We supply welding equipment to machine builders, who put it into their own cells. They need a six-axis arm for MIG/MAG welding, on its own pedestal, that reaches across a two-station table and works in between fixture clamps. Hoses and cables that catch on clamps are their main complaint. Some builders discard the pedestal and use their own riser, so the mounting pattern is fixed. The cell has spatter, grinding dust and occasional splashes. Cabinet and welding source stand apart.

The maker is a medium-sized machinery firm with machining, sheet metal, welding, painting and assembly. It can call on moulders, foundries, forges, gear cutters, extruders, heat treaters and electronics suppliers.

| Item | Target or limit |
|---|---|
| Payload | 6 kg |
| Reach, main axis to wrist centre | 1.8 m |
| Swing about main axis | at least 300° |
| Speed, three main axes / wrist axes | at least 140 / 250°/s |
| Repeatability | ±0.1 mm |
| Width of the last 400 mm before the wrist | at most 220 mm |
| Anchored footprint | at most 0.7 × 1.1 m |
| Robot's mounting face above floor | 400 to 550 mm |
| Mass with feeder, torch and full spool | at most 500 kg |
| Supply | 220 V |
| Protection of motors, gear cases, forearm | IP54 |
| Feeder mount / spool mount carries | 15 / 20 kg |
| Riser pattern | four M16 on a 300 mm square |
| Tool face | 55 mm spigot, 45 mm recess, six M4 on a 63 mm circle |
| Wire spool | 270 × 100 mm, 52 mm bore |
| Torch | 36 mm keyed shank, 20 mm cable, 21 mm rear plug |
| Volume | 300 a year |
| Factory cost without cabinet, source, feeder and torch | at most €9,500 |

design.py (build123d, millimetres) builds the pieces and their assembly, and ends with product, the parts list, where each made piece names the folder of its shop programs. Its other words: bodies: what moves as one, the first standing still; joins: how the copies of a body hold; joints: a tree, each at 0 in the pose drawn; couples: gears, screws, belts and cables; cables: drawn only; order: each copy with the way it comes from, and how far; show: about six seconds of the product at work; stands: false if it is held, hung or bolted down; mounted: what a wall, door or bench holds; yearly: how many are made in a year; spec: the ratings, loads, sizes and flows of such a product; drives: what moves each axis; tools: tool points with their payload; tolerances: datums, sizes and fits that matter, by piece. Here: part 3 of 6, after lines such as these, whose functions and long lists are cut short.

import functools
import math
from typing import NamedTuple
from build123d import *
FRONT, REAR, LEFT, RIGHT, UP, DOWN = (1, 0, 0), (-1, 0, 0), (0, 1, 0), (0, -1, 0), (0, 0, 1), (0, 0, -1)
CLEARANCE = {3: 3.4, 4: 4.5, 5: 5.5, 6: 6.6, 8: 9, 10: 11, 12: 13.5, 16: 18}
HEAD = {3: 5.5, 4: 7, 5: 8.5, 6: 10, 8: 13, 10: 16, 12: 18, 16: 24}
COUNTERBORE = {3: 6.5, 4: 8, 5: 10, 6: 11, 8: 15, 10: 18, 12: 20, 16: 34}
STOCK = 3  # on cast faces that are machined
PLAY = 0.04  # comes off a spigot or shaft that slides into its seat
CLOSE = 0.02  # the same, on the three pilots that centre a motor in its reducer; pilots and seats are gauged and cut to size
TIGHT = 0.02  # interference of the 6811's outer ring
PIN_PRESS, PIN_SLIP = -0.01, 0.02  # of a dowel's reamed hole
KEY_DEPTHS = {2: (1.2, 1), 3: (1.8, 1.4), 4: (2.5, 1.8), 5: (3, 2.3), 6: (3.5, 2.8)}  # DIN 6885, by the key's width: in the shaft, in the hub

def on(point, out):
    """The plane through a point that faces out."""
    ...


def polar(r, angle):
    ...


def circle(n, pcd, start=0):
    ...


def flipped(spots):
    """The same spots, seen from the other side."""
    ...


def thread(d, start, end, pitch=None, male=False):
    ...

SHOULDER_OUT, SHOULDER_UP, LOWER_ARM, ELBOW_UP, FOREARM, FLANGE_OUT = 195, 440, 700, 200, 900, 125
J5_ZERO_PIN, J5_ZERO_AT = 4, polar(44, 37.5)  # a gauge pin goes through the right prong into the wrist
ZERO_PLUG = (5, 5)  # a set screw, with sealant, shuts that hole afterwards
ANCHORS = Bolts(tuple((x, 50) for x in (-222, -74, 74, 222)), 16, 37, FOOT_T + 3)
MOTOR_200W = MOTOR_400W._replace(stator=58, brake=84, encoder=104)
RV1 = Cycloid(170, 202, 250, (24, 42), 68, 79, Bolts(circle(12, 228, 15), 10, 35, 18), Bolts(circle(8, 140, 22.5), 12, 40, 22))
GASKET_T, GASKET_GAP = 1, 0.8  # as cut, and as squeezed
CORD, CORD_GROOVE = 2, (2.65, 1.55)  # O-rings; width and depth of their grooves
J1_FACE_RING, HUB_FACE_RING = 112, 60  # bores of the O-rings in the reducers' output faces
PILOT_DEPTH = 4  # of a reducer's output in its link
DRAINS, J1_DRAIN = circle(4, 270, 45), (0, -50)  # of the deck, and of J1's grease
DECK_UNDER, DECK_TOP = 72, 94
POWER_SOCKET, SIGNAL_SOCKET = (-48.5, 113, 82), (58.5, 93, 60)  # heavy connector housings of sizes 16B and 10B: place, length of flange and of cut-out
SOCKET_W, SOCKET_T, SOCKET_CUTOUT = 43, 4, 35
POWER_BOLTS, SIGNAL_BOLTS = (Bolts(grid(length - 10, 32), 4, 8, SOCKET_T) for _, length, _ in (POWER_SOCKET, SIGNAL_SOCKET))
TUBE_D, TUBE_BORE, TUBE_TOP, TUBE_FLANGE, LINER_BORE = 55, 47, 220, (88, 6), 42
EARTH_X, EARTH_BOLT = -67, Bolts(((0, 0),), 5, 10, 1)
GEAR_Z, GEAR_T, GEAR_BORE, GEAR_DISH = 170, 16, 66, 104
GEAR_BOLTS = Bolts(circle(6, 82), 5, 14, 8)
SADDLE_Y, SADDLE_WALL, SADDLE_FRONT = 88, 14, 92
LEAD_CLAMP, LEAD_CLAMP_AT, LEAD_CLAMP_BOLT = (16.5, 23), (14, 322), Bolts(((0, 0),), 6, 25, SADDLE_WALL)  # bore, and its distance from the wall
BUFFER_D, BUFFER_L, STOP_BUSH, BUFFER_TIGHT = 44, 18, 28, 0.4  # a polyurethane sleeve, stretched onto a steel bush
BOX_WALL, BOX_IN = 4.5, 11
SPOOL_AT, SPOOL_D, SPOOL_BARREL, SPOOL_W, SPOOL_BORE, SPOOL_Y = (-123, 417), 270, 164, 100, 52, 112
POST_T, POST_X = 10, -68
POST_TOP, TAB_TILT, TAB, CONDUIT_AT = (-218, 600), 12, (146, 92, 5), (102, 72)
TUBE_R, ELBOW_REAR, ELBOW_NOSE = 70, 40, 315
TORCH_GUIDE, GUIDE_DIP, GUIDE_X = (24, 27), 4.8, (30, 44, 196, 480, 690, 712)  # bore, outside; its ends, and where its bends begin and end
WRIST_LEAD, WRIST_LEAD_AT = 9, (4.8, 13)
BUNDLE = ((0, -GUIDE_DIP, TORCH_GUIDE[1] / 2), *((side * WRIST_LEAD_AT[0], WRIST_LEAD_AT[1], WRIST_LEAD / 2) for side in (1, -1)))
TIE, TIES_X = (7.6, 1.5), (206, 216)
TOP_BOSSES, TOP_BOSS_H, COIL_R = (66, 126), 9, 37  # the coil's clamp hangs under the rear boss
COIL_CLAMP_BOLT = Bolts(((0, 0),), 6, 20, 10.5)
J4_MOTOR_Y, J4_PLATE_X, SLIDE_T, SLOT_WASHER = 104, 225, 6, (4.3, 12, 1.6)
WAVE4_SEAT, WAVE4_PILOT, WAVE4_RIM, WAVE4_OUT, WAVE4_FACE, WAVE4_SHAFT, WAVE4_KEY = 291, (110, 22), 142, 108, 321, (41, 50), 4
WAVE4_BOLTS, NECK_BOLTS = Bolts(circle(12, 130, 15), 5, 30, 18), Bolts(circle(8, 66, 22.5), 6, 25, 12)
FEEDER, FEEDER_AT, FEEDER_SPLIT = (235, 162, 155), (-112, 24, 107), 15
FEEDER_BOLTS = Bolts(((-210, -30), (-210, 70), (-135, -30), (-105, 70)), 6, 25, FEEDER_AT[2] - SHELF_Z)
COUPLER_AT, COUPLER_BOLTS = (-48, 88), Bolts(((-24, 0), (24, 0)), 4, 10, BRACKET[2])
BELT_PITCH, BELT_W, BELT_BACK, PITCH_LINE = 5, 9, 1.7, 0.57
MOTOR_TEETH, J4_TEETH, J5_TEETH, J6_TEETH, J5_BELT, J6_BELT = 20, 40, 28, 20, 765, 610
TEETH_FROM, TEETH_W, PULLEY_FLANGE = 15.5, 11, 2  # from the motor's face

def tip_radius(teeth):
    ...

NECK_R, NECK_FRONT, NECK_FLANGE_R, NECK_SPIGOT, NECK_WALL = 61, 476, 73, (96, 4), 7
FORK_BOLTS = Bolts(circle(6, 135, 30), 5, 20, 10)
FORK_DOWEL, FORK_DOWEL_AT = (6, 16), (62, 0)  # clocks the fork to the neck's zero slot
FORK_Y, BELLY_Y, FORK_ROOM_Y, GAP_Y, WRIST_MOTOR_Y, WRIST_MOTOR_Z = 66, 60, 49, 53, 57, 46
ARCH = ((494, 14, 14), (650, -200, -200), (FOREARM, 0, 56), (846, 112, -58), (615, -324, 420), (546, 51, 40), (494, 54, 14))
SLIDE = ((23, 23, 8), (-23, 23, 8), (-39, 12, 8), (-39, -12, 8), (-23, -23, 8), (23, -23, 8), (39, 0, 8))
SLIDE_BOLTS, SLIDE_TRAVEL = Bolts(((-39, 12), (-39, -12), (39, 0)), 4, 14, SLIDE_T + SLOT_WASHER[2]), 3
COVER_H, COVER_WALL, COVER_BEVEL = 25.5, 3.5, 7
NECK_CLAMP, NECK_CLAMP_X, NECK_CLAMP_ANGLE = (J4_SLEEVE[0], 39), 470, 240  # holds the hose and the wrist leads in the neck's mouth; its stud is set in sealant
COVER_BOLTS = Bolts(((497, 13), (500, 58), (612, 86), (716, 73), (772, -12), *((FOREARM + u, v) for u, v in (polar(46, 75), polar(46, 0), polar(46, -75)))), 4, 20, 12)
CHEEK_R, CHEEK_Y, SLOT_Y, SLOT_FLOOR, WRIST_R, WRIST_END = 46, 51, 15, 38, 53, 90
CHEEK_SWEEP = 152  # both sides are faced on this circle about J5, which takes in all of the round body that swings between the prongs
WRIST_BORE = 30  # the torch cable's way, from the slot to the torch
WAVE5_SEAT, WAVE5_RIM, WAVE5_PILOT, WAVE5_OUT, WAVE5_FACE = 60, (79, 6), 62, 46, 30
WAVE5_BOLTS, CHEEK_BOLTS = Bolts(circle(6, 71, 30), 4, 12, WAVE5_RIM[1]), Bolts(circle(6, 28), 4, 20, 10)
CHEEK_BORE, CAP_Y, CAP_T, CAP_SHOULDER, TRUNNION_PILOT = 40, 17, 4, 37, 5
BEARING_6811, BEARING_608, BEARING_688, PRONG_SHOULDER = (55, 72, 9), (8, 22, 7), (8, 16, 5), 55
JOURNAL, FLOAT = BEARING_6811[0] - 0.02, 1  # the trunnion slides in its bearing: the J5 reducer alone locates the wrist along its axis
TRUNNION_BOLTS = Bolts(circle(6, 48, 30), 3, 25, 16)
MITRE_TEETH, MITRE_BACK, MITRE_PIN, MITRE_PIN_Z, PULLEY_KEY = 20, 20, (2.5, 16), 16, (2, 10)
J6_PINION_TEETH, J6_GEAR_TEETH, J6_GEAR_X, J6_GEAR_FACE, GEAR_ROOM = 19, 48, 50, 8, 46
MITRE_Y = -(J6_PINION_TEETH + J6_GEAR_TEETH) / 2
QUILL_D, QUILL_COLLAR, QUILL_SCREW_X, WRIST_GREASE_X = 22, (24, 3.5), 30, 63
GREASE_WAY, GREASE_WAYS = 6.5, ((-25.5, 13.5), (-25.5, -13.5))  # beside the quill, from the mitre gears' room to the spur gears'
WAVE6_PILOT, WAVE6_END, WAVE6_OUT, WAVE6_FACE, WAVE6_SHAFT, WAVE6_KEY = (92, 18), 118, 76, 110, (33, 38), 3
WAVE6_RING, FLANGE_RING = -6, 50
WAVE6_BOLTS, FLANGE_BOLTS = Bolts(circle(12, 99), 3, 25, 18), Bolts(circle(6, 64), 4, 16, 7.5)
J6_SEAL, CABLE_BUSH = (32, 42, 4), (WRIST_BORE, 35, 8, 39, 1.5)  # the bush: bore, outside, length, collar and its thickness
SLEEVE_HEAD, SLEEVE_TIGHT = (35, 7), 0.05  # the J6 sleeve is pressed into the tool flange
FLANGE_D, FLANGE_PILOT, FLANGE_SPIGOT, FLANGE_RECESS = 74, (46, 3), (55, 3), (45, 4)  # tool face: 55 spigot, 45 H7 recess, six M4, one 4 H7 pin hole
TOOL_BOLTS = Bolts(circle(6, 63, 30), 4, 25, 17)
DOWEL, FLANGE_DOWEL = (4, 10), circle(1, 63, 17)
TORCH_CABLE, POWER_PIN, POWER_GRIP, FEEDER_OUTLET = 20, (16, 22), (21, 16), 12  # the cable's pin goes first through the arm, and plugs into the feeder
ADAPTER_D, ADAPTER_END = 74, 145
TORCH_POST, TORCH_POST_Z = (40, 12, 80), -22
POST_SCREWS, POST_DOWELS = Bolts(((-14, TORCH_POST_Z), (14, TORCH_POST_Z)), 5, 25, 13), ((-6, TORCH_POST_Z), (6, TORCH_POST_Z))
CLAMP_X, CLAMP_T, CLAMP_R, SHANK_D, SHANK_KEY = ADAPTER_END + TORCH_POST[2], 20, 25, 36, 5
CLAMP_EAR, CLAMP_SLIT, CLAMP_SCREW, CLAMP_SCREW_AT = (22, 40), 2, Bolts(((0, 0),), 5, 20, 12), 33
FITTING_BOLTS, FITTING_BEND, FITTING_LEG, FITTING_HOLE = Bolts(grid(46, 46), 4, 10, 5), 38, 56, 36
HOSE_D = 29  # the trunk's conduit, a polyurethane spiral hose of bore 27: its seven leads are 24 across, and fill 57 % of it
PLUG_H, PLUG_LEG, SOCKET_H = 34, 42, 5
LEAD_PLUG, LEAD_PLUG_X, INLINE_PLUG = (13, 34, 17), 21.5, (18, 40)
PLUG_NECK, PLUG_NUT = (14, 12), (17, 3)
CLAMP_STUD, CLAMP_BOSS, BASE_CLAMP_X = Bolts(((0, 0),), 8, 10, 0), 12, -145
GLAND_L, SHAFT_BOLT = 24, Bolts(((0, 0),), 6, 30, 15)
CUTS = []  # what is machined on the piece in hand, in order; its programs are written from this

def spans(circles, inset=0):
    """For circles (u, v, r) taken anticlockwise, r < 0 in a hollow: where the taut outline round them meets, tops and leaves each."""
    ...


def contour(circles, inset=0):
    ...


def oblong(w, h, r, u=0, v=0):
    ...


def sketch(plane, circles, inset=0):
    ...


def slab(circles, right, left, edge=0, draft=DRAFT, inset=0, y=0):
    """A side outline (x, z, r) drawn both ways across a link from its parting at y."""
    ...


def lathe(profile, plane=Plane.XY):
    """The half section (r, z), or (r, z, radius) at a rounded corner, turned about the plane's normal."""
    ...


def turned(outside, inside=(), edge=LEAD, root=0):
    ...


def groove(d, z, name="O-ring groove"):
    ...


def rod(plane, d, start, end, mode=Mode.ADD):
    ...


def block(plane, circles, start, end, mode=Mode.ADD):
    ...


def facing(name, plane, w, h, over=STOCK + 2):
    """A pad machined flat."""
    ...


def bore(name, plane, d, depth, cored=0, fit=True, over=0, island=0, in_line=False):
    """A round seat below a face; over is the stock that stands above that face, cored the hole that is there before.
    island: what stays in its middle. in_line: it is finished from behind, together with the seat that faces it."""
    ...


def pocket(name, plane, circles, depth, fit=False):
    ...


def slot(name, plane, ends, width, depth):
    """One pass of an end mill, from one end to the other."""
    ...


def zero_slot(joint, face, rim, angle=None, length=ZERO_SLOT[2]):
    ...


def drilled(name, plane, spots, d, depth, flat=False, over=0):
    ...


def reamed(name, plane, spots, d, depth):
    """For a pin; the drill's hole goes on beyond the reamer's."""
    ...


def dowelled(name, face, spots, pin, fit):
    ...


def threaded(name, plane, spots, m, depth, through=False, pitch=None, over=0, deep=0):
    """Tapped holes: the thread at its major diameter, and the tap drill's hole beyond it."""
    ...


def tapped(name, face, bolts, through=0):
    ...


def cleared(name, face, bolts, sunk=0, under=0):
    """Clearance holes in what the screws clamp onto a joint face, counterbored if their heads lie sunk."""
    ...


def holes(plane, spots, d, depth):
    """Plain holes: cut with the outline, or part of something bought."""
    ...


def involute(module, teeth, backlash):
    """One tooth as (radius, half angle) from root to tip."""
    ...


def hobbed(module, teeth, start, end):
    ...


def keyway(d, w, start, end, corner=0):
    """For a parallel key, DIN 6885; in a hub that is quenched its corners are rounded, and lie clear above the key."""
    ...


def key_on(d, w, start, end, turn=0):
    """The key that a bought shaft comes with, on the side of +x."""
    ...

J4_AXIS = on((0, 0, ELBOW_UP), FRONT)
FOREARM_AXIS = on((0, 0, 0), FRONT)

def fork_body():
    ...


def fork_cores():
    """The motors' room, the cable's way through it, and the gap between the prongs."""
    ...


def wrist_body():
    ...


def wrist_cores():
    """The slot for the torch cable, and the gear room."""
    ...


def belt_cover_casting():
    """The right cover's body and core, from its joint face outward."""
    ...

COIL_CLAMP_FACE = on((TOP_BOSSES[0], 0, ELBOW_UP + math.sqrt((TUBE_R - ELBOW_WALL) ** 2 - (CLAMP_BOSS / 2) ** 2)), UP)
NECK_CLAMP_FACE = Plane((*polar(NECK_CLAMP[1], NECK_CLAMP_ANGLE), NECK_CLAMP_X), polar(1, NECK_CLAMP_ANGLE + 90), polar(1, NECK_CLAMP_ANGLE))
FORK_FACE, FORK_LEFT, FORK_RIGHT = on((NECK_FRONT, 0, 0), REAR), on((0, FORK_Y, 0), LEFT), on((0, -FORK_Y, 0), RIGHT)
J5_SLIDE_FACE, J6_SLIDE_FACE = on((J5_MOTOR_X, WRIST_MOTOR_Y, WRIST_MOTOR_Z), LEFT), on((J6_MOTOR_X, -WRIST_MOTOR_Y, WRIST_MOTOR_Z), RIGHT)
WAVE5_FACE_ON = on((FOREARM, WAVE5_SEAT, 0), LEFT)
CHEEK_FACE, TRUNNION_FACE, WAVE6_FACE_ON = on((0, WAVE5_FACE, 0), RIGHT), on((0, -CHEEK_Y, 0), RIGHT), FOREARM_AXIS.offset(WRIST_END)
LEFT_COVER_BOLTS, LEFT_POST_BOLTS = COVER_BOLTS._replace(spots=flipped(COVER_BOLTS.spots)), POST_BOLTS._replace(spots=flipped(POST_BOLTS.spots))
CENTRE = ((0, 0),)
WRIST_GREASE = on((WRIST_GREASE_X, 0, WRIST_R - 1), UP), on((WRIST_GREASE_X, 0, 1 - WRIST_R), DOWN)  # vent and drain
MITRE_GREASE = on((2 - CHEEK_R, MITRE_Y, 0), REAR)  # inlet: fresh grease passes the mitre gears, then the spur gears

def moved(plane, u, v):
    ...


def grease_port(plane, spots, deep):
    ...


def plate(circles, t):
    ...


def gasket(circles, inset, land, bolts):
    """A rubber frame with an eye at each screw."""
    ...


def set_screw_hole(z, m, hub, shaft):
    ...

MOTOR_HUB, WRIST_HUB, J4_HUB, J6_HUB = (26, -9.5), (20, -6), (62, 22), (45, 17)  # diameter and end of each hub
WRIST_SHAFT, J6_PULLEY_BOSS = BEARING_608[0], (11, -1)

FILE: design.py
def make_fork():
    bearing, window = on((FOREARM, -FORK_Y, 0), RIGHT), MOTOR_200W.frame + 2
    with BuildPart() as fork:
        add(fork_body())
        add(fork_cores(), mode=Mode.SUBTRACT)
        for side, seat, bolts in ((FORK_LEFT, J5_SLIDE_FACE, LEFT_COVER_BOLTS), (FORK_RIGHT, J6_SLIDE_FACE, COVER_BOLTS)):
            facing("cover's face", on((714, side.origin.Y, 12), tuple(side.z_dir)), 492, 176, 8)
            pocket("motor plate's seat", seat.offset(FORK_Y - WRIST_MOTOR_Y), tuple((u + math.copysign(1.5, u), v, r + 1) for u, v, r in SLIDE), FORK_Y - WRIST_MOTOR_Y)
            pocket("motor's window", seat, oblong(window + SLIDE_TRAVEL, window, 7), WRIST_MOTOR_Y - FORK_ROOM_Y + 5)
            threaded("motor plate", seat, SLIDE_BOLTS.spots, SLIDE_BOLTS.m, WRIST_MOTOR_Y - FORK_ROOM_Y + 2)
            tapped("cover", side, bolts._replace(spots=bolts.spots[:5]))
            tapped("cover, at the wrist", side, bolts._replace(spots=bolts.spots[5:]), FORK_Y - GAP_Y)
        bore("J5 reducer's flange", on((FOREARM, FORK_Y, 0), LEFT), WAVE5_RIM[0] + 1, FORK_Y - WAVE5_SEAT, fit=False)
        tapped("J5 reducer", WAVE5_FACE_ON, WAVE5_BOLTS, WAVE5_SEAT - GAP_Y)
        bore("J5 bearing's seat", bearing, BEARING_6811[1] - TIGHT, FORK_Y - PRONG_SHOULDER)
        bore("bearing's shoulder", bearing.offset(PRONG_SHOULDER - FORK_Y), 67, 3, fit=False)
        bore("J5 reducer's seat", WAVE5_FACE_ON, WAVE5_PILOT, WAVE5_SEAT - GAP_Y + 0.5, in_line=True)
        bore("root face", FORK_FACE.offset(6), 2 * NECK_FLANGE_R + 2, 6, 74, False)
        bore("neck's pilot", FORK_FACE, NECK_SPIGOT[0], NECK_SPIGOT[1] + 1, 74)
        tapped("neck", FORK_FACE, FORK_BOLTS)
        dowelled("neck's dowel", FORK_FACE, flipped((FORK_DOWEL_AT,)), FORK_DOWEL, PIN_SLIP)
        reamed("J5 zero pin", bearing, (J5_ZERO_AT,), J5_ZERO_PIN, FORK_Y - GAP_Y + 1)
        threaded("J5 zero pin's plug", bearing, (J5_ZERO_AT,), ZERO_PLUG[0], ZERO_PLUG[1] + 1.5)
    return fork.part


def belt_cover(out):
    face, bolts = on((0, 0, 0), out), COVER_BOLTS if out == RIGHT else LEFT_COVER_BOLTS
    body, room = belt_cover_casting()
    with BuildPart() as cover:
        add(body)
        add(room, mode=Mode.SUBTRACT)
        if out == LEFT:
            mirror(about=Plane.XZ, mode=Mode.REPLACE)
        facing("joint face", on((718, 0, 20), tuple(-face.z_dir)), 480, 156)
        cleared("screws", face.offset(-GASKET_GAP), bolts, COVER_H + GASKET_GAP - bolts.grip)
    return cover.part


def make_right_belt_cover():
    return belt_cover(RIGHT)


def make_left_belt_cover():
    return belt_cover(LEFT)


def make_belt_cover_gasket():
    return gasket(ARCH, 2.4, COVER_WALL + 1, COVER_BOLTS)

# ================================================================ wrist
def make_wrist_housing():
    left, room = on((0, CHEEK_Y, 0), LEFT), FOREARM_AXIS.offset(GEAR_ROOM)
    floor, (_, bush, length, collar, t) = WRIST_END - WAVE6_PILOT[1] - 1, CABLE_BUSH
    with BuildPart() as wrist:
        add(wrist_body())
        add(wrist_cores(), mode=Mode.SUBTRACT)
        bore("left cheek", left.offset(STOCK), CHEEK_SWEEP, STOCK, fit=False)
        bore("room of the J5 reducer", left, WAVE5_PILOT + 2, CHEEK_Y - WAVE5_FACE - PILOT_DEPTH, fit=False)
        bore("J5 output's pilot", on((0, WAVE5_FACE + PILOT_DEPTH, 0), LEFT), WAVE5_OUT, PILOT_DEPTH)
        bore("right cheek", TRUNNION_FACE.offset(STOCK), CHEEK_SWEEP, STOCK, fit=False)
        bore("seat of the trunnion and the cap", TRUNNION_FACE, CHEEK_BORE, CHEEK_Y - CAP_Y)
        bore("cap's shoulder", on((0, -CAP_Y, 0), RIGHT), CAP_SHOULDER, CAP_Y - SLOT_Y + 1, fit=False)
        reamed("J5 zero pin", TRUNNION_FACE, (J5_ZERO_AT,), J5_ZERO_PIN, 9)
        tapped("trunnion", TRUNNION_FACE, TRUNNION_BOLTS)
        drilled("J5 output", on(CHEEK_FACE.origin, LEFT), CHEEK_BOLTS.spots, CLEARANCE[CHEEK_BOLTS.m], CHEEK_BOLTS.grip + 0.5)
        drilled("J5 output, counterbores", on((0, SLOT_Y - 1, 0), RIGHT), CHEEK_BOLTS.spots, COUNTERBORE[CHEEK_BOLTS.m], WAVE5_FACE - CHEEK_BOLTS.grip - SLOT_Y + 1, flat=True)
        bore("J6 flange face", WAVE6_FACE_ON.offset(5), 2 * WRIST_R + 2, 5, WAVE6_PILOT[0] - 8, False)
        bore("J6 reducer's seat", WAVE6_FACE_ON, WAVE6_PILOT[0], WRIST_END - floor, WAVE6_PILOT[0] - 8)
        pocket("gear room", FOREARM_AXIS.offset(floor), ((0, 0, J6_GEAR_TEETH / 2 + 3), (MITRE_Y, 0, QUILL_COLLAR[0] / 2 + 0.3)), floor - GEAR_ROOM)
        bore("quill's seat", moved(room, MITRE_Y, 0), QUILL_D, GEAR_ROOM - 12)
        threaded("quill's set screw", TRUNNION_FACE, ((QUILL_SCREW_X, 0),), 4, CHEEK_Y + MITRE_Y - QUILL_D / 2 + 1)
        bore("seal's seat", room, J6_SEAL[1], J6_SEAL[2])
        bore("seat of the cable bush's collar", room.offset(-J6_SEAL[2]), collar, t, fit=False)
        bore("cable bush's seat", room.offset(-J6_SEAL[2] - t), bush, length - t + 0.5, fit=False)
        for port in WRIST_GREASE:
            grease_port(port, CENTRE, 29)
        grease_port(MITRE_GREASE, CENTRE, CHEEK_R - CHEEK_BORE / 2)
        drilled("grease ways", room, GREASE_WAYS, GREASE_WAY, GEAR_ROOM - 10)
        zero_slot("J6", WAVE6_FACE_ON, WRIST_R)
        tapped("J6 reducer", WAVE6_FACE_ON, WAVE6_BOLTS)
    return wrist.part


PULLEY_Y = WRIST_MOTOR_Y + TEETH_FROM  # where the wrist pulleys' teeth begin
TRUNNION_L = PULLEY_Y + J6_PULLEY_BOSS[1] - CHEEK_Y
TRUNNION_SEATS = (MITRE_BACK - MITRE_Y - CHEEK_Y, TRUNNION_L - BEARING_608[2])
QUILL_L = GEAR_ROOM + QUILL_COLLAR[1] - MITRE_BACK


def make_trunnion():
    """Carries the right cheek in the fork's bearing, and the J6 input shaft inside it; its bearing seats, and the quill's, are H7."""
    (first, second), (_, seat, width) = TRUNNION_SEATS, BEARING_608
    lip, face = PRONG_SHOULDER + BEARING_6811[2] + FLOAT - CHEEK_Y, TRUNNION_BOLTS.grip
    with BuildPart() as piece:
        turned([(CHEEK_BORE - PLAY, -TRUNNION_PILOT, 0), (JOURNAL, 0, lip), (60, lip, face), (32, face, TRUNNION_L)],
               [(seat + 2, -TRUNNION_PILOT, first), (seat, first, first + width), (seat - 3, first + width, second), (seat, second, TRUNNION_L)], 0.3)
        groove(CHEEK_BORE - PLAY, -TRUNNION_PILOT / 2)
        cleared("screws", Plane.XY, TRUNNION_BOLTS)
    return piece.part


def make_quill():
    (collar, t), (_, seat, width) = QUILL_COLLAR, BEARING_688
    with BuildPart() as quill:
        turned([(QUILL_D - PLAY / 2, 0, QUILL_L - t), (collar, QUILL_L - t, QUILL_L)], [(seat, 0, width), (13.5, width, QUILL_L - width), (seat, QUILL_L - width, QUILL_L)], 0.3)
    return quill.part


def flat(z, d, length=7):
    """For a set screw, on the side of +y."""
    CUTS.append({"cut": "flat", "plane": on((0, d / 2 - 0.5, z), LEFT), "length": length, "d": d})
    add(Solid.make_box(d, 2, length, Plane((-d / 2, d / 2 - 0.5, z - length / 2))), mode=Mode.SUBTRACT)


def mitre_pin_hole():
    drilled("mitre gear's pin", on((0, WRIST_SHAFT / 2, MITRE_PIN_Z), LEFT), CENTRE, MITRE_PIN[0], WRIST_SHAFT + 0.5, over=0.5)


SHAFT6_PULLEY = PULLEY_Y + MITRE_Y
KEY_FACE = Plane((WRIST_SHAFT / 2, 0, SHAFT6_PULLEY + TEETH_W / 2), UP, FRONT)
KEY_ENDS = tuple((way * (PULLEY_KEY[1] - PULLEY_KEY[0]) / 2, 0) for way in (-1, 1))


def make_j6_input_shaft():
    """z counts from the apex of the mitre gears."""
    w, boss = PULLEY_KEY[0], SHAFT6_PULLEY + J6_PULLEY_BOSS[1]
    with BuildPart() as shaft:
        turned([(WRIST_SHAFT, 8, boss), (WRIST_SHAFT - 0.02, boss, SHAFT6_PULLEY + TEETH_W + PULLEY_FLANGE)], edge=0.3)
        mitre_pin_hole()
        flat(SHAFT6_PULLEY + TEETH_W / 2, WRIST_SHAFT, 4)
        slot("key seat", KEY_FACE, KEY_ENDS, w, KEY_DEPTHS[w][0])
    return shaft.part


def make_j6_pinion():
    """Its collar lies on the bearing's inner ring."""
    r, tip, collar, end = WRIST_SHAFT / 2, J6_PINION_TEETH / 2 + 1, MITRE_BACK + QUILL_L, J6_GEAR_X + J6_GEAR_FACE
    CUTS.append({"cut": "turn", "profile": [(r - 0.3, 8), (r, 8.3), (r, collar), (r + 1, collar), (r + 2, J6_GEAR_X), (tip - 0.3, J6_GEAR_X), (tip, J6_GEAR_X + 0.3), (tip, end - 0.3), (tip - 0.3, end), (0, end), (0, 8)]})
    with BuildPart() as pinion:
        add(lathe(CUTS[-1]["profile"]))
        mitre_pin_hole()
        hobbed(1, J6_PINION_TEETH, J6_GEAR_X, end)
    return pinion.part


def make_j6_gear():
    end = J6_HUB[1]
    with BuildPart() as gear:
        turned([(J6_GEAR_TEETH + 2, 0, J6_GEAR_FACE), (J6_HUB[0], J6_GEAR_FACE, end)], [(WAVE6_SHAFT[1], 0, end)], 0.3)
        keyway(WAVE6_SHAFT[1], WAVE6_KEY, 0, end, corner=0.5)
        set_screw_hole(end - 4, 3, J6_HUB[0], WAVE6_SHAFT[1])
        hobbed(1, J6_GEAR_TEETH, 0, J6_GEAR_FACE)
    return gear.part


TOOL_FACE = FLANGE_OUT - FLANGE_SPIGOT[1]


def make_tool_flange():
    """z counts from the reducer's output face."""
    back, face, end = -FLANGE_PILOT[1], TOOL_FACE - WAVE6_FACE, FLANGE_OUT - WAVE6_FACE
    seat, floor, top = back + SLEEVE_HEAD[1], end - FLANGE_RECESS[1], Plane.XY.offset(face)
    with BuildPart() as flange:
        turned([(FLANGE_PILOT[0] - PLAY, back, 0), (FLANGE_D, 0, face), (FLANGE_SPIGOT[0] - PLAY, face, end)], [(SLEEVE_HEAD[0], back, seat), (WRIST_BORE, seat, floor), (FLANGE_RECESS[0], floor, end)])
        cleared("screws", Plane.XY, FLANGE_BOLTS, face - FLANGE_BOLTS.grip)
        tapped("tool", top, TOOL_BOLTS, face)
        reamed("dowels of the reducer and the tool", top, FLANGE_DOWEL, DOWEL[0] + PIN_PRESS, face + 1)
        zero_slot("J6", top, FLANGE_D / 2)
    return flange.part


# ================================================================ torch mount
ADAPTER_T = ADAPTER_END - TOOL_FACE
REAR_POST_SCREWS = POST_SCREWS._replace(spots=flipped(POST_SCREWS.spots))
CLAMP_SIDE = ((*POST_SCREWS.spots[1], 8), (0, 0, CLAMP_R), (CLAMP_EAR[0] / 2 + 6, 27, -6), (CLAMP_EAR[0] / 2 - 2, CLAMP_EAR[1] - 2, 2))
CLAMP_OUTLINE = CLAMP_SIDE + tuple((-u, v, r) for u, v, r in CLAMP_SIDE[::-1])
CLAMP_SCREW_FACE = on((CLAMP_SLIT / 2, CLAMP_SCREW_AT, CLAMP_T / 2), REAR)


def make_torch_adapter():
    recess = FLANGE_SPIGOT[1] + 0.5
    with BuildPart() as adapter:
        turned([(ADAPTER_D, 0, ADAPTER_T)], [(FLANGE_SPIGOT[0], 0, recess), (WRIST_BORE, recess, ADAPTER_T)])
        cleared("flange screws", Plane.XY, TOOL_BOLTS, ADAPTER_T - TOOL_BOLTS.grip)
        cleared("post's screws", on((0, 0, ADAPTER_T), DOWN), REAR_POST_SCREWS, ADAPTER_T - POST_SCREWS.grip)
        dowelled("flange's dowel", on((0, 0, 0), DOWN), flipped(FLANGE_DOWEL), DOWEL, PIN_SLIP)
        dowelled("post's dowels", Plane.XY.offset(ADAPTER_T), POST_DOWELS, DOWEL, PIN_SLIP)
    return adapter.part


def make_torch_post():
    w, t, length = TORCH_POST
    with BuildPart() as post:
        with BuildSketch():
            with Locations((0, TORCH_POST_Z)):
                Rectangle(w, t)
        extrude(amount=length)
        facing("front end", on((0, TORCH_POST_Z, length), UP), w, t, 1)
        tapped("clamp", Plane.XY.offset(length), POST_SCREWS)
        dowelled("clamp's dowels", Plane.XY.offset(length), POST_DOWELS, DOWEL, PIN_PRESS)
        facing("rear end", on((0, TORCH_POST_Z, 0), DOWN), w, t, 1)
        tapped("adapter", on((0, 0, 0), DOWN), REAR_POST_SCREWS)
        dowelled("adapter's dowels", on((0, 0, 0), DOWN), flipped(POST_DOWELS), DOWEL, PIN_PRESS)
    return post.part


def make_torch_clamp():
    ear = CLAMP_EAR[0] / 2 - CLAMP_SLIT / 2
    with BuildPart() as clamp:
        plate(CLAMP_OUTLINE, CLAMP_T)
        bore("torch's seat", Plane.XY.offset(CLAMP_T), SHANK_D, CLAMP_T + 0.5)
        cleared("post's screws", Plane.XY, POST_SCREWS, CLAMP_T - POST_SCREWS.grip)
        dowelled("post's dowels", on((0, 0, 0), DOWN), flipped(POST_DOWELS), DOWEL, PIN_SLIP)
        keyway(SHANK_D, SHANK_KEY, 0, CLAMP_T)
        cleared("clamp screw", CLAMP_SCREW_FACE, CLAMP_SCREW, under=-2)
        tapped("clamp screw", CLAMP_SCREW_FACE, CLAMP_SCREW, ear)
        add(Solid.make_box(CLAMP_SLIT, CLAMP_EAR[1], CLAMP_T, Plane((-CLAMP_SLIT / 2, 10, 0))), mode=Mode.SUBTRACT)
    return clamp.part


# ================================================================ bought: standard parts
XY = Plane.XY
ACROSS_FLATS = {3: 2.5, 4: 3, 5: 4, 6: 5, 8: 6, 10: 8, 12: 10, 16: 14}


def hexagon(plane, flats, start, end, mode=Mode.ADD):
    extrude(plane.offset(start) * Face(Wire.make_polygon(circle(6, flats / math.cos(math.pi / 6)))), end - start, dir=plane.z_dir, mode=mode)


def shank(m, length):
    tip = min(0.12 * m, 0.6)
    return [(0, -length), (m / 2 - tip, -length), (m / 2, tip - length), (m / 2, 0)]


@functools.cache
def make_cap_screw(m, length):
    """ISO 4762."""
    with BuildPart() as screw:
        add(lathe([*shank(m, length), (HEAD[m] / 2, 0), (HEAD[m] / 2, 0.9 * m), (HEAD[m] / 2 - 0.09 * m, m), (0, m)]))
        hexagon(XY, ACROSS_FLATS[m], 0.45 * m, m, Mode.SUBTRACT)
    return screw.part


@functools.cache
def make_hex_bolt(m, length):
    """ISO 4017."""
    with BuildPart() as bolt:
        add(lathe([*shank(m, length), (0, 0)]))
        hexagon(XY, 1.5 * m, 0, 0.625 * m)
    return bolt.part


@functools.cache
def make_set_screw(m, length):
    """ISO 4026, and the grease plugs."""
    with BuildPart() as screw:
        add(lathe([*shank(m, length), (0, 0)]))
        hexagon(XY, m / 2, -0.4 * length, 0, Mode.SUBTRACT)
    return screw.part


@functools.cache
def make_ring(inside, outside, width):
    """Washers and the rings of bearings."""
    with BuildPart() as ring:
        add(lathe([(inside / 2, 0), (outside / 2, 0), (outside / 2, width), (inside / 2, width)]))
    return ring.part


@functools.cache
def make_pin(d, length):
    """ISO 2338, and the spring pins."""
    with BuildPart() as pin:
        turned([(d, 0, length)], edge=d / 10)
    return pin.part


def make_key():
    """DIN 6885 A; z = 0 is the shaft's surface."""
    w = PULLEY_KEY[0]
    with BuildPart() as key:
        block(XY, tuple((*end, w / 2) for end in KEY_ENDS), -KEY_DEPTHS[w][0], w - KEY_DEPTHS[w][0])
    return key.part


def inner_ring(size):
    return make_ring(size[0], size[0] + 0.32 * (size[1] - size[0]), size[2])


def outer_ring(size):
    return make_ring(size[0] + 0.32 * (size[1] - size[0]) + 0.06, size[1], size[2])


def make_anchor():
    """What stands above the floor of it."""
    with BuildPart() as anchor:
        turned([(ANCHORS.m, 0, ANCHORS.length)], edge=1)
    return anchor.part


def make_nut(m, flats, height):
    with BuildPart() as nut:
        hexagon(XY, flats, 0, height)
        rod(XY, m, 0, height, Mode.SUBTRACT)
    return nut.part


@functools.cache
def make_lip_seal(shaft, seat, width):
    """Its case is oversize in the seat, and its lip undersize on the shaft."""
    a, b = shaft / 2 - 0.15, seat / 2 + 0.1
    with BuildPart() as seal:
        add(lathe([(a + 1, 0), (b, 0), (b, width), (b - 1, width), (b - 1, 1.4), (a + 1.8, 1.4), (a + 1.8, 0.8 * width), (a + 0.6, 0.8 * width), (a, 0.65 * width), (a, 0.5 * width)]))
    return seal.part


def make_o_ring(seat):
    """As it lies in its groove, under a bore of that diameter."""
    with BuildPart() as ring:
        Torus(seat / 2 - CORD_GROOVE[1] + CORD / 2 - 0.2, CORD / 2)
    return ring.part


def make_face_ring(inside):
    """An O-ring in a groove that reaches from z = 0 into the face."""
    with BuildPart() as ring:
        with Locations((0, 0, CORD_GROOVE[1] / 2)):
            Torus((inside + CORD) / 2, CORD / 2)
    return ring.part


def make_buffer():
    with BuildPart() as buffer:
        turned([(BUFFER_D, 0, BUFFER_L)], [(STOP_BUSH - BUFFER_TIGHT, 0, BUFFER_L)], 1)
    return buffer.part


def make_grommet(hole, waist, rim, t):
    with BuildPart() as grommet:
        add(lathe([(hole / 2, -3), (waist / 2 - 0.5, -3), (waist / 2 + 1.5, 0), (waist / 2, 0), (waist / 2, t), (rim / 2, t), (rim / 2, t + 2.5, 1.2), (hole / 2, t + 2.5)]))
    return grommet.part


def make_gland():
    with BuildPart() as gland:
        add(lathe([(0, -7), (8, -7), (8, 8), (9.5, 8), (9.5, GLAND_L, 4), (0, GLAND_L)]))
        hexagon(XY, 19, 0.4, 5)
        rod(XY, 9.5, -7, GLAND_L, Mode.SUBTRACT)
    return gland.part


def make_lead_clamp():
    """A rubber-lined ring on a tapped boss."""
    hole, out = LEAD_CLAMP
    ring = on((0, 0, -out), LEFT)
    with BuildPart() as clamp:
        rod(XY, CLAMP_BOSS, -out, 0)
        rod(ring, hole + 8, -8, 8)
        rod(ring, hole, -8, 8, Mode.SUBTRACT)
        tapped_in(XY, LEAD_CLAMP_BOLT)
    return clamp.part


def make_stud_clamp(hole, out):
    """A hinged, rubber-lined ring along y, with its closing screw on top; its stud goes into the wall at z = 0."""
    ring = on((0, 0, out), LEFT)
    with BuildPart() as clamp:
        rod(XY, CLAMP_STUD.m, -CLAMP_STUD.length, 0)
        hexagon(XY, 13, 0, out)
        rod(ring, hole + 8, -8, 8)
        block(XY, oblong(6, 14, 1), out, out + hole / 2 + 10.5)
        rod(on((0, 0, out + hole / 2 + 7.5), FRONT), 5.5, -5, 6)
        rod(ring, hole, -8, 8, Mode.SUBTRACT)
    return clamp.part


def make_neck_clamp():
    """In the neck's coordinates; its lining has taken the shape of the hose and the two leads."""
    with BuildPart() as clamp:
        add(NECK_CLAMP_FACE * Rot(180, 0, 0) * make_stud_clamp(*NECK_CLAMP))
        rod(XY, NECK_CLAMP[0] + 1, NECK_CLAMP_X - 7, NECK_CLAMP_X + 7)
        block(XY, BUNDLE, NECK_CLAMP_X - 8, NECK_CLAMP_X + 8, Mode.SUBTRACT)
    return clamp.part


def make_coil_clamp():
    """A rubber-lined loop for two leads side by side, on a tapped boss."""
    out = COIL_CLAMP_FACE.origin.Z - ELBOW_UP - COIL_R
    loop, r = on((0, 0, -out), LEFT), WRIST_LEAD / 2
    with BuildPart() as clamp:
        rod(XY, CLAMP_BOSS, -out, 0)
        for radius, mode in ((r + 2, Mode.ADD), (r, Mode.SUBTRACT)):
            block(loop, tuple((side * WRIST_LEAD_AT[0], 0, radius) for side in (-1, 1)), -8, 8, mode)
        tapped_in(XY, COIL_CLAMP_BOLT)
    return clamp.part


def make_cable_tie():
    """Drawn tight round the hose and the two leads."""
    w, t = TIE
    with BuildPart() as tie:
        extrude(sketch(XY, BUNDLE, -t), w, dir=UP)
        block(XY, oblong(9, 6, 1, 0, WRIST_LEAD_AT[1] + WRIST_LEAD / 2 + 3.5), -1, w + 1)
        block(XY, BUNDLE, 0, w, Mode.SUBTRACT)
    return tie.part


GUIDE_WAY = tuple(zip(GUIDE_X, (0, 0, -GUIDE_DIP, -GUIDE_DIP, 0, 0)))


def make_torch_guide():
    """A length of polyamide hose, as it lies in the forearm."""
    with BuildPart() as guide:
        with BuildLine(Plane.XZ):
            for a, b in zip(GUIDE_WAY, GUIDE_WAY[1:]):
                if a[1] == b[1]:
                    Line(a, b)
                else:
                    for end, heading in ((a, (1, 0)), (b, (-1, 0))):
                        TangentArc(end, ((a[0] + b[0]) / 2, (a[1] + b[1]) / 2), tangent=heading)
        with BuildSketch(FOREARM_AXIS.offset(GUIDE_X[0])):
            Circle(TORCH_GUIDE[1] / 2)
            Circle(TORCH_GUIDE[0] / 2, mode=Mode.SUBTRACT)
        sweep()
    return guide.part


def make_inline_plug():
    """A push-pull plug on a lead of the trunk, mated to the bulkhead socket of its tail."""
    (d, length), (neck, end) = INLINE_PLUG, PLUG_NECK
    with BuildPart() as plug:
        turned([(neck, 0, end), (d, end, length - end), (neck, length - end, length)], [(9, 0, length)])
    return plug.part


def make_earth_lug():
    """A ring lug whose barrel is bent up."""
    with BuildPart() as lug:
        plate(((0, 0, 5), (-4.5, 0, 2.5)), EARTH_BOLT.grip)
        block(moved(XY, -6, 0), oblong(2, 4, 0.5), 0, 8)
        rod(moved(XY, -7.5, 0), 5, 6, 14)
        rod(XY, 5.3, 0, EARTH_BOLT.grip, Mode.SUBTRACT)
    return lug.part


def make_pillar(m, flats, length):
    with BuildPart() as pillar:
        hexagon(XY, flats, 0, length)
        rod(XY, m, -6, 0)
        rod(XY, m, length - 2 * m, length, Mode.SUBTRACT)
    return pillar.part


def bent(d, radius, angle):
    """A round section that leaves the origin along z and bends toward x."""
    return Solid.revolve(Face(Wire.make_circle(d / 2)), angle, Axis((radius, 0, 0), LEFT))


def make_conduit_elbow():
    t, leg = FITTING_BOLTS.grip, on((FITTING_BEND, 0, FITTING_BOLTS.grip + FITTING_BEND), FRONT)
    with BuildPart() as fitting:
        plate(tuple((u, v, 5.5) for u, v in FITTING_BOLTS.spots), t)
        add(Pos(0, 0, t) * bent(HOSE_D + 8, FITTING_BEND, 90))
        rod(leg, HOSE_D + 11, 0, FITTING_LEG - FITTING_BEND)
        add(Pos(0, 0, t) * bent(HOSE_D + 1, FITTING_BEND, 90), mode=Mode.SUBTRACT)
        rod(leg, HOSE_D + 1, 0, FITTING_LEG, Mode.SUBTRACT)
        rod(XY, FITTING_HOLE - 0.3, -BOX_WALL - 1, 0)
        rod(XY, HOSE_D + 1, -BOX_WALL - 1, t, Mode.SUBTRACT)
        holes(XY.offset(t), FITTING_BOLTS.spots, CLEARANCE[4], t)
    return fitting.part


def heavy_socket(size, bolts, columns, rows):
    _, length, cutout = size
    with BuildPart() as socket:
        plate(oblong(length, SOCKET_W, 4), SOCKET_T)
        block(XY, oblong(length - 20, SOCKET_W, 5), SOCKET_T, 28)
        block(XY, oblong(cutout - 3, SOCKET_CUTOUT - 1, 3), -16, 0)
        block(XY, oblong(length - 28, SOCKET_W - 8, 2), 18, 28, Mode.SUBTRACT)
        with BuildSketch(XY.offset(18)):
            with GridLocations((cutout - 6) / columns, 28 / rows, columns, rows):
                Circle(5 / rows)
        extrude(amount=9)
        rod(on((0, 0, 14), LEFT), 6, -25, 25)
        holes(XY.offset(SOCKET_T), bolts.spots, CLEARANCE[bolts.m], SOCKET_T)
    return socket.part


def make_heavy_socket():
    return heavy_socket(POWER_SOCKET, POWER_BOLTS, 9, 3)


def make_signal_socket():
    return heavy_socket(SIGNAL_SOCKET, SIGNAL_BOLTS, 9, 4)


# ================================================================ bought: servo motors; z = 0 is the flange face, the shaft points up
def socket_places(motor):
    """The power socket and the encoder's, both on +x."""
    return on((motor.frame / 2, 0, 20 - motor.stator), FRONT), on((motor.cap / 2, 0, -(motor.brake + motor.encoder) / 2), FRONT)


def round_socket(place):
    block(place, oblong(26, 26, 3), -4, SOCKET_H)
    rod(place, 23, SOCKET_H, SOCKET_H + 10)


def motor_shell(motor, start, end, shrink=0):
    block(XY, oblong(motor.frame - shrink, motor.frame - shrink, motor.frame / 7), -end, -start)
    holes(XY.offset(-start), motor.bolts.spots, HEAD[motor.bolts.m] + 2.5, end - start)
    holes(XY.offset(-start), circle(4, 1.39 * motor.frame, 45), 0.3 * motor.frame, end - start)


@functools.cache
def make_stator(motor):
    with BuildPart() as stator:
        motor_shell(motor, motor.flange, motor.stator, 1)
        block(XY, oblong(motor.frame, motor.frame, motor.frame / 7), -motor.flange, 0)
        rod(XY, motor.pilot - CLOSE, 0, motor.spigot)
        holes(XY, motor.bolts.spots, CLEARANCE[motor.bolts.m], motor.flange)
        rod(XY, motor.shaft + 6.06, -motor.flange - 4, motor.spigot, Mode.SUBTRACT)
        rod(XY, 0.54 * motor.frame + 1, 8 - motor.stator, -motor.flange - 4, Mode.SUBTRACT)
        rod(XY, motor.shaft + 0.06, -motor.stator, 8 - motor.stator, Mode.SUBTRACT)
        if motor.frame > 100:
            round_socket(socket_places(motor)[0])
    return stator.part


@functools.cache
def make_rotor(motor):
    shoulder, core = motor.spigot + 1, -motor.flange - 4.1
    with BuildPart() as rotor:
        turned([(motor.shaft, 10 - motor.encoder, 8.1 - motor.stator), (0.54 * motor.frame, 8.1 - motor.stator, core), (motor.shaft + 6, core, shoulder), (motor.shaft - 0.01, shoulder, motor.reach)])
        key_on(motor.shaft, motor.key, shoulder + 3, motor.reach - 3)
        if motor.frame > 100:
            rod(XY, 6, motor.reach - 19, motor.reach, Mode.SUBTRACT)
    return rotor.part


@functools.cache
def make_brake(motor):
    with BuildPart() as brake:
        if motor.frame > 100:
            add(lathe([(0, -motor.stator), (motor.frame / 2 - 2, -motor.stator), (motor.frame / 2 - 3, -motor.brake, 6), (0, -motor.brake)]))
        else:
            motor_shell(motor, motor.stator, motor.brake)
        rod(XY, motor.shaft + 0.4, -motor.brake, -motor.stator, Mode.SUBTRACT)
    return brake.part


@functools.cache
def make_encoder(motor):
    with BuildPart() as encoder:
        if motor.frame > 100:
            add(lathe([(0, -motor.brake), (motor.cap / 2, -motor.brake), (motor.cap / 2, -motor.encoder, 5), (26, -motor.encoder), (25, 1.5 - motor.encoder), (0, 1.5 - motor.encoder)]))
            round_socket(socket_places(motor)[1])
        else:
            block(XY, oblong(44, motor.cap, 18, -7), -motor.encoder, -motor.brake)
            holes(XY.offset(-motor.brake), motor.bolts.spots, HEAD[motor.bolts.m] + 2.5, motor.encoder - motor.brake)
        rod(XY, motor.shaft + 0.4, 9 - motor.encoder, -motor.brake, Mode.SUBTRACT)
    return encoder.part


def make_lead_plug():
    """The small motors' keyed plug, which lies beside the encoder within the frame."""
    with BuildPart() as plug:
        block(XY, oblong(*LEAD_PLUG[:2], 2, LEAD_PLUG_X), -LEAD_PLUG[2], 0)
    return plug.part


def make_round_plug():
    """An angled M23 plug; its lead leaves along x."""
    leg = on((0, 0, PLUG_H), FRONT)
    with BuildPart() as plug:
        turned([(28, SOCKET_H + 1, SOCKET_H + 17), (23, SOCKET_H + 17, PLUG_H + 11.5)], edge=1)
        rod(leg, 21, 0, PLUG_LEG - 12)
        hexagon(leg, 19, PLUG_LEG - 12, PLUG_LEG)
        rod(XY, 23, SOCKET_H, SOCKET_H + 10, Mode.SUBTRACT)
    return plug.part


# ================================================================ bought: reducers; their teeth are not drawn
def tapped_in(face, bolts):
    holes(face, bolts.spots, bolts.m, bolts.depth)


RV_OUT_FACE, RV1_INPUT_FACE = on((0, 0, 0), DOWN), XY.offset(GEAR_Z - DECK_TOP)


def rv_ring_z(rv):
    return rv.flange[1] + 8


def make_rv_case(rv):
    """z = 0 is the output face; the motor comes from above."""
    (a, b), inside = rv.flange, rv.output + 0.1
    with BuildPart() as case:
        turned([(rv.pilot - 2, 8, a), (rv.rim, a, b), (rv.pilot - CLOSE, b, rv.length)], [(inside, 8, a), (inside + 8, a, b), (inside, b, rv.length)])
        groove(rv.pilot - CLOSE, rv_ring_z(rv))
        holes(XY.offset(b), rv.case_bolts.spots, CLEARANCE[rv.case_bolts.m], b - a)
    return case.part


def make_rv_output(rv):
    (a, b), d, ring = rv.flange, rv.output - PLAY, J1_FACE_RING if rv is RV1 else HUB_FACE_RING
    inside = [(TUBE_D + 3, 0, 10), (rv.hollow + 8, 10, 50), (rv.hollow, 50, rv.length)] if rv is RV1 else [(26.1, 0, rv.length - 28), (rv.hollow, rv.length - 28, rv.length)]
    with BuildPart() as output:
        turned([(d, 0, a + 0.05), (d + 8, a + 0.05, b - 0.05), (d, b - 0.05, rv.length)], inside)
        add(make_ring(ring, ring + 2 * CORD_GROOVE[0], CORD_GROOVE[1]), mode=Mode.SUBTRACT)
        tapped_in(RV_OUT_FACE, rv.output_bolts)
        if rv is RV1:
            holes(XY.offset(rv.length), (J1_DRAIN,), 8, rv.length)  # the grease's way past the cranks
    return output.part


def make_rv1_input():
    top = RV1_INPUT_FACE.origin.Z
    with BuildPart() as shaft:
        turned([(RV1.hollow + 7.9, 10.1, 49.9), (RV1.hollow - 0.08, 49.9, RV1.length + 0.1), (96, RV1.length + 0.1, top), (GEAR_BORE - PLAY, top, top + 6)], [(TUBE_D + 3, 10.1, top + 6)])
        tapped_in(RV1_INPUT_FACE, GEAR_BOLTS)
    return shaft.part


def make_rv_input(motor, hub):
    """The input gear, in its motor's coordinates."""
    seat = motor.reach + SHAFT_BOLT.grip
    with BuildPart() as gear:
        turned([(hub, motor.spigot + 1.5, motor.reach + 5), (26, motor.reach + 5, 98)], [(motor.shaft, motor.spigot + 1.5, motor.reach), (CLEARANCE[6], motor.reach, seat), (COUNTERBORE[6], seat, 98)])
        keyway(motor.shaft, motor.key, 0, motor.reach)
    return gear.part


WAVE4_OUT_Z, WAVE4_INPUT_Z = WAVE4_FACE - WAVE4_SEAT, J4_PLATE_X - SLIDE_T + TEETH_FROM - WAVE4_SEAT
WAVE5_OUT_Z, WAVE6_OUT_Z = WAVE5_FACE - WAVE5_SEAT, WAVE6_FACE - WRIST_END


def make_wave4_case():
    """z = 0 is the seat of its flange, as for the other two. The flange is the outer ring of its sealed bearing."""
    (pilot, deep), t = WAVE4_PILOT, ELBOW_NOSE - WAVE4_SEAT
    with BuildPart() as case:
        turned([(pilot - PLAY, -deep, 0), (WAVE4_RIM, 0, t)], [(WAVE4_SHAFT[1] + 0.08, -deep, -18), (86, -18, -0.1), (WAVE4_OUT + 0.04, -0.1, t)])
        holes(XY.offset(t), WAVE4_BOLTS.spots, CLEARANCE[WAVE4_BOLTS.m], t)
        holes(XY.offset(t), WAVE4_BOLTS.spots, COUNTERBORE[WAVE4_BOLTS.m], t - WAVE4_BOLTS.grip)
    return case.part


def make_wave4_output():
    with BuildPart() as output:
        turned([(83, -17, 0), (WAVE4_OUT - PLAY, 0, WAVE4_OUT_Z)], [(81, -17, -1), (WAVE4_SHAFT[1] + 0.08, -1, 22), (WAVE4_SHAFT[0], 22, WAVE4_OUT_Z)], 0.3)
        tapped_in(XY.offset(WAVE4_OUT_Z), NECK_BOLTS)
    return output.part


def make_wave4_input():
    hole, d = WAVE4_SHAFT
    with BuildPart() as shaft:
        turned([(d - 0.02, WAVE4_INPUT_Z, -17.9), (80.9, -17.9, -1.1), (d, -1.1, 21.9)], [(hole, WAVE4_INPUT_Z, 21.9)])
        key_on(d, WAVE4_KEY, WAVE4_INPUT_Z + 2, WAVE4_INPUT_Z + 20)
        flat(WAVE4_INPUT_Z + J4_HUB[1] - 4.5, d)
    return shaft.part


def make_wave5_case():
    rim, t = WAVE5_RIM
    with BuildPart() as case:
        turned([(WAVE5_PILOT - PLAY, WAVE5_OUT_Z + 6, 0), (rim, 0, t)], [(WAVE5_OUT + 0.04, WAVE5_OUT_Z + 6, 0), (12.08, 0, t)])
        holes(XY.offset(t), WAVE5_BOLTS.spots, CLEARANCE[4], t)
    return case.part


def make_wave5_output():
    with BuildPart() as output:
        turned([(WAVE5_OUT - PLAY, WAVE5_OUT_Z, -0.1)], [(8, WAVE5_OUT_Z, -14), (42, -14, -0.1)])
        tapped_in(on((0, 0, WAVE5_OUT_Z), DOWN), CHEEK_BOLTS)
    return output.part


def make_wave5_input():
    teeth = PULLEY_Y - WAVE5_SEAT
    shoulder = teeth + WRIST_HUB[1]
    with BuildPart() as shaft:
        turned([(41.9, -13.9, -0.1), (12, -0.1, shoulder), (WRIST_SHAFT - 0.02, shoulder, teeth + TEETH_W)])
        key_on(WRIST_SHAFT, PULLEY_KEY[0], shoulder + 1.5, teeth + TEETH_W - 1.5)
        flat(teeth + WRIST_HUB[1] / 2, WRIST_SHAFT, 5)
    return shaft.part


def make_wave6_case():
    (pilot, deep), end = WAVE6_PILOT, WAVE6_END - WRIST_END
    with BuildPart() as case:
        turned([(pilot - PLAY, -deep, 0), (2 * WRIST_R + 1, 0, end)], [(WAVE6_SHAFT[1] + 0.08, -deep, -14), (66, -14, -0.1), (WAVE6_OUT + 0.04, -0.1, end)])
        groove(pilot - PLAY, WAVE6_RING)
        holes(XY.offset(end), WAVE6_BOLTS.spots, CLEARANCE[3], end)
        holes(XY.offset(end), WAVE6_BOLTS.spots, COUNTERBORE[3], end - WAVE6_BOLTS.grip)
        holes(XY.offset(end), circle(12, 2 * WRIST_R - 1), 6, end - WAVE6_BOLTS.grip)
    return case.part


def make_wave6_output():
    recess = WAVE6_OUT_Z - FLANGE_PILOT[1] - 0.5
    with BuildPart() as output:
        turned([(63, -13, 0), (WAVE6_OUT - PLAY, 0, WAVE6_OUT_Z)], [(61, -13, -1), (WAVE6_SHAFT[1] + 0.08, -1, 5), (WAVE6_SHAFT[0], 5, recess), (FLANGE_PILOT[0], recess, WAVE6_OUT_Z)], 0.3)
        add(Pos(0, 0, WAVE6_OUT_Z - CORD_GROOVE[1]) * make_ring(FLANGE_RING, FLANGE_RING + 2 * CORD_GROOVE[0], CORD_GROOVE[1]), mode=Mode.SUBTRACT)
        tapped_in(XY.offset(WAVE6_OUT_Z), FLANGE_BOLTS)
        holes(XY.offset(WAVE6_OUT_Z), FLANGE_DOWEL, DOWEL[0] + PIN_SLIP, DOWEL[1] / 2 + 1)
    return output.part


def make_wave6_input():
    (hole, d), start = WAVE6_SHAFT, J6_GEAR_X - WRIST_END
    with BuildPart() as shaft:
        turned([(d - 0.02, start, -13.9), (60.9, -13.9, -1.1), (d, -1.1, 4.9)], [(hole, start, 4.9)])
        key_on(d, WAVE6_KEY, start + 2, start + 16)
        flat(start + J6_HUB[1] - 4, d, 5)
    return shaft.part


def make_belt(span, teeth):
    """Round a motor's pulley at the origin and the driven one on +x; teeth are drawn on the free runs."""
    wheels = ((0, 0, tip_radius(MOTOR_TEETH)), (span, 0, tip_radius(teeth)))
    first, second = spans(wheels)
    runs = [(Vector(*first[2]), Vector(*second[0])), (Vector(*second[2]), Vector(*first[0]))]
    spots = [a + (b - a).normalized() * s for a, b in runs for s in range(16, int((b - a).length) - 15, BELT_PITCH)]
    with BuildPart() as belt:
        with BuildSketch():
            add(Face(contour(wheels, -BELT_BACK), [contour(wheels)]))
            with Locations(*spots):
                Circle(1.5)
        extrude(amount=BELT_W, dir=UP)
    return belt.part

def make_mitre_gear():
    """Module 1; the apex is the origin."""
    r, face, cos = MITRE_TEETH / 2, 0.7, math.cos(math.radians(45))
    back = r / cos
    at = lambda rho, a: Vector(r + (rho * math.cos(a) - back) * cos, rho * math.sin(a), r - (rho * math.cos(a) - back) * cos)
    flank = involute(1, MITRE_TEETH / cos, 0.1)
    points = [at(back - 1.6, -flank[0][1]), *(at(rho, -a) for rho, a in flank), *(at(rho, a) for rho, a in flank[::-1]), at(back - 1.6, flank[0][1])]
    tooth = Solid.make_loft([Wire.make_polygon([p * f for p in points]) for f in (face, 1)], True)
    root = at(back - 1.3, 0)
    with BuildPart() as gear:
        add(lathe([(4, root.Z * 0.69), (root.X * 0.69, root.Z * 0.69), (root.X * 1.01, root.Z * 1.01), (8, 12.2), (8, MITRE_BACK - 0.5), (5, MITRE_BACK - 0.5), (5, MITRE_BACK), (4, MITRE_BACK)]))
        add([Rot(0, 0, 360 * k / MITRE_TEETH) * tooth for k in range(MITRE_TEETH)])
        rod(on((0, 0, MITRE_PIN_Z), LEFT), MITRE_PIN[0], -9, 9, Mode.SUBTRACT)
    return gear.part


# ================================================================ bought: welding gear
FEEDER_X, FEEDER_Y, FEEDER_Z = FEEDER_AT
FEEDER_FRONT, FEEDER_REAR, FEEDER_TOP = FEEDER_X + FEEDER[0] / 2, FEEDER_X - FEEDER[0] / 2, FEEDER_Z + FEEDER[2]
FEEDER_INLETS = {"wire": (0, ELBOW_UP + 6, 12, 16), "control": (40, FEEDER_TOP - 22, 24, 36), "gas": (40, FEEDER_Z + 22, 16, 34), "current": (-25, FEEDER_Z + 22, 26, 24)}  # y, z, diameter, length
INLET_THREADS, INLET_DEPTH = {"control": (20, 1), "gas": (10, 1)}, 8
FEEDER_FRAME = (22, 4)  # the black half's front stands proud of its ribbed side and of its top
LATCH_FACE, LATCH = on((FEEDER_X, FEEDER_Y + FEEDER[1] / 2, FEEDER_Z + 50), LEFT), (20, 32)


def inlet_face(kind):
    return on((FEEDER_REAR, *FEEDER_INLETS[kind][:2]), REAR)


def inlet_thread(kind, face, male=False):
    m, pitch = INLET_THREADS[kind]
    return thread(m, face.origin, face.offset(-INLET_DEPTH).origin, pitch, male)


FEEDER_UNDER, PIN_SCREW_FACE = on((0, 0, FEEDER_Z), DOWN), on((FEEDER_OUTLET - 3.5, 0, ELBOW_UP + POWER_PIN[0] / 2 + 6), UP)
UNDER_FEEDER_BOLTS, UNDER_COUPLER_BOLTS = (b._replace(spots=flipped(b.spots)) for b in (FEEDER_BOLTS, COUPLER_BOLTS))


def feeder_half(start, end):
    return slab(oblong(FEEDER[0], FEEDER[2], 8, FEEDER_X, FEEDER_Z + FEEDER[2] / 2), min(start, end), max(start, end), 6, 0.05, y=start)


def make_feeder_body():
    """The drive's black half; it stands in the elbow's coordinates."""
    right = FEEDER_Y - FEEDER[1] / 2
    with BuildPart() as body:
        add(feeder_half(FEEDER_SPLIT, right))
        band, proud = FEEDER_FRAME
        block(on((FEEDER_FRONT, (FEEDER_SPLIT + right - proud) / 2, (FEEDER_Z + FEEDER_TOP + proud) / 2), FRONT), oblong(FEEDER_SPLIT - right + proud - 1, FEEDER[2] + proud - 1, 8), -band, 0.5)
        block(XY, oblong(FEEDER[0] - 16, 84, 2, FEEDER_X, FEEDER_SPLIT + 40), FEEDER_Z, FEEDER_Z + 16)
        rod(J4_AXIS, 28, FEEDER_FRONT - 2, FEEDER_OUTLET)
        holes(J4_AXIS.offset(FEEDER_OUTLET), CENTRE, POWER_PIN[0], POWER_PIN[1] + 1)
        holes(PIN_SCREW_FACE.offset(1), CENTRE, 4, 8)
        for kind, (_, _, d, length) in FEEDER_INLETS.items():
            if kind in INLET_THREADS:
                block(inlet_face(kind), oblong(d + 4, d + 4, 2), -INLET_DEPTH - 4, 0)
                block(inlet_face(kind), oblong(60, 10, 2, -18), -INLET_DEPTH - 4, -4)
                holes(inlet_face(kind), CENTRE, INLET_THREADS[kind][0], INLET_DEPTH + 2)
            else:
                rod(inlet_face(kind), d, -2, length)
        block(LATCH_FACE, oblong(12, 56, 2, 0, 18), -10, -5)
        block(LATCH_FACE, oblong(*LATCH, 3), -5, 3)
        block(LATCH_FACE, oblong(12, 18, 2, 0, -3), 3, 7)
        for x in (FEEDER_X - 80, FEEDER_X + 80):
            block(on((x, FEEDER_SPLIT, FEEDER_TOP), UP), oblong(26, 26, 2), 0, 2)
            block(on((x, FEEDER_SPLIT - 7, FEEDER_TOP), UP), oblong(26, 12, 2), -1, 0)
            rod(on((x, FEEDER_SPLIT, FEEDER_TOP + 4), FRONT), 7, -13, 13)
        for z in range(25, 140, 26):
            block(on((FEEDER_X, right, FEEDER_Z + z), RIGHT), oblong(170, 5, 2), -2, 0, Mode.SUBTRACT)
        tapped_in(FEEDER_UNDER, UNDER_FEEDER_BOLTS)
    return body.part


def make_feeder_lid():
    left = FEEDER_Y + FEEDER[1] / 2
    with BuildPart() as lid:
        add(feeder_half(FEEDER_SPLIT, left))
        add(slab(oblong(FEEDER[0] - 6, FEEDER[2] - 6, 5, FEEDER_X, FEEDER_Z + FEEDER[2] / 2), FEEDER_SPLIT, left - 3, 4, 0.05, y=FEEDER_SPLIT), mode=Mode.SUBTRACT)
        block(XY, oblong(FEEDER[0] - 16, 84, 2, FEEDER_X, FEEDER_SPLIT + 40), FEEDER_Z, FEEDER_Z + 16, Mode.SUBTRACT)
        block(LATCH_FACE, oblong(LATCH[0] + 1, LATCH[1] + 1, 3.5), -5, 0, Mode.SUBTRACT)
        for kind in INLET_THREADS:
            d = FEEDER_INLETS[kind][2] + 5
            block(inlet_face(kind), oblong(d, d, 2), -INLET_DEPTH - 5, 1, Mode.SUBTRACT)
    return lid.part


def make_feeder_fitting(kind):
    """The control socket or the gas hose's nipple, screwed into the feeder's back."""
    d, length = FEEDER_INLETS[kind][2:]
    with BuildPart() as piece:
        turned([(INLET_THREADS[kind][0], -INLET_DEPTH, 0), (d, 0, 0.6 * length), (0.7 * d, 0.6 * length, length)])
    return piece.part


def make_coupler():
    """The plug pair of the feeder's control lead, on a foot; z points away from the bracket."""
    axis = on((0, 0, 19), REAR)
    with BuildPart() as coupler:
        block(XY, oblong(62, 18, 3), 0, 9)
        add(lathe([(0, -36), (15, -36, 2), (15, 36), (12, 36), (12, 70), (6, 104), (0, 104)], axis))
        tapped_in(on((0, 0, 0), DOWN), COUPLER_BOLTS)
    return coupler.part


SPOOL_FROM = SPOOL_Y - SADDLE_Y - POST_T  # the spool's pieces count from the post's face
SPOOL_TO, SPOOL_PIN = SPOOL_FROM + SPOOL_W, polar(44.5, 150)


def make_spindle():
    with BuildPart() as spindle:
        turned([(12, -POST_T - 14, 0), (56, 0, 7), (20, 7, SPOOL_TO + 12.05), (28, SPOOL_TO + 12.05, SPOOL_TO + 18)])
    return spindle.part


def make_spool_hub():
    with BuildPart() as hub:
        turned([(104, 7, SPOOL_FROM), (SPOOL_BORE - 1, SPOOL_FROM, SPOOL_TO), (48, SPOOL_TO, SPOOL_TO + 12)], [(20.1, 7, SPOOL_TO + 12)])
        rod(moved(XY, *SPOOL_PIN), 9, SPOOL_FROM, SPOOL_FROM + 12)
    return hub.part


def make_hub_nut():
    with BuildPart() as nut:
        turned([(66, 0, 11)], [(48, 0, 11)], 1)
        holes(XY.offset(11), circle(8, 72), 12, 11)
    return nut.part


def make_spool():
    r, barrel, t = SPOOL_D / 2, SPOOL_BARREL / 2, 5
    with BuildPart() as spool:
        add(lathe([(barrel - 5, 0), (r, 0), (r, t), (barrel, t), (barrel, SPOOL_W - t), (r, SPOOL_W - t), (r, SPOOL_W, 2), (barrel - 5, SPOOL_W, 3)]))
        rod(XY, SPOOL_BORE + 8, 0, SPOOL_W)
        for turn in (30, 150, 270):
            block(XY, ((*polar(27, turn), 2.5), (*polar(barrel - 3, turn), 2.5)), 0, SPOOL_W - 2)
        rod(moved(XY, *SPOOL_PIN), 18, 0, SPOOL_W - 2)
        rod(moved(XY, *SPOOL_PIN), 10, 0, SPOOL_W, Mode.SUBTRACT)
        rod(XY, SPOOL_BORE, 0, SPOOL_W, Mode.SUBTRACT)
        for turn in (-58, 122):
            block(XY, ((*polar(98, turn), 7), (*polar(110, turn), 7)), SPOOL_W - t, SPOOL_W, Mode.SUBTRACT)
    return spool.part


def make_conduit_nipple():
    with BuildPart() as nipple:
        turned([(12, -TAB[2] - 16, 0), (20, 0, 8), (15, 8, 40), (11, 40, 80)], [(7.5, -TAB[2] - 16, 80)], 1)
    return nipple.part
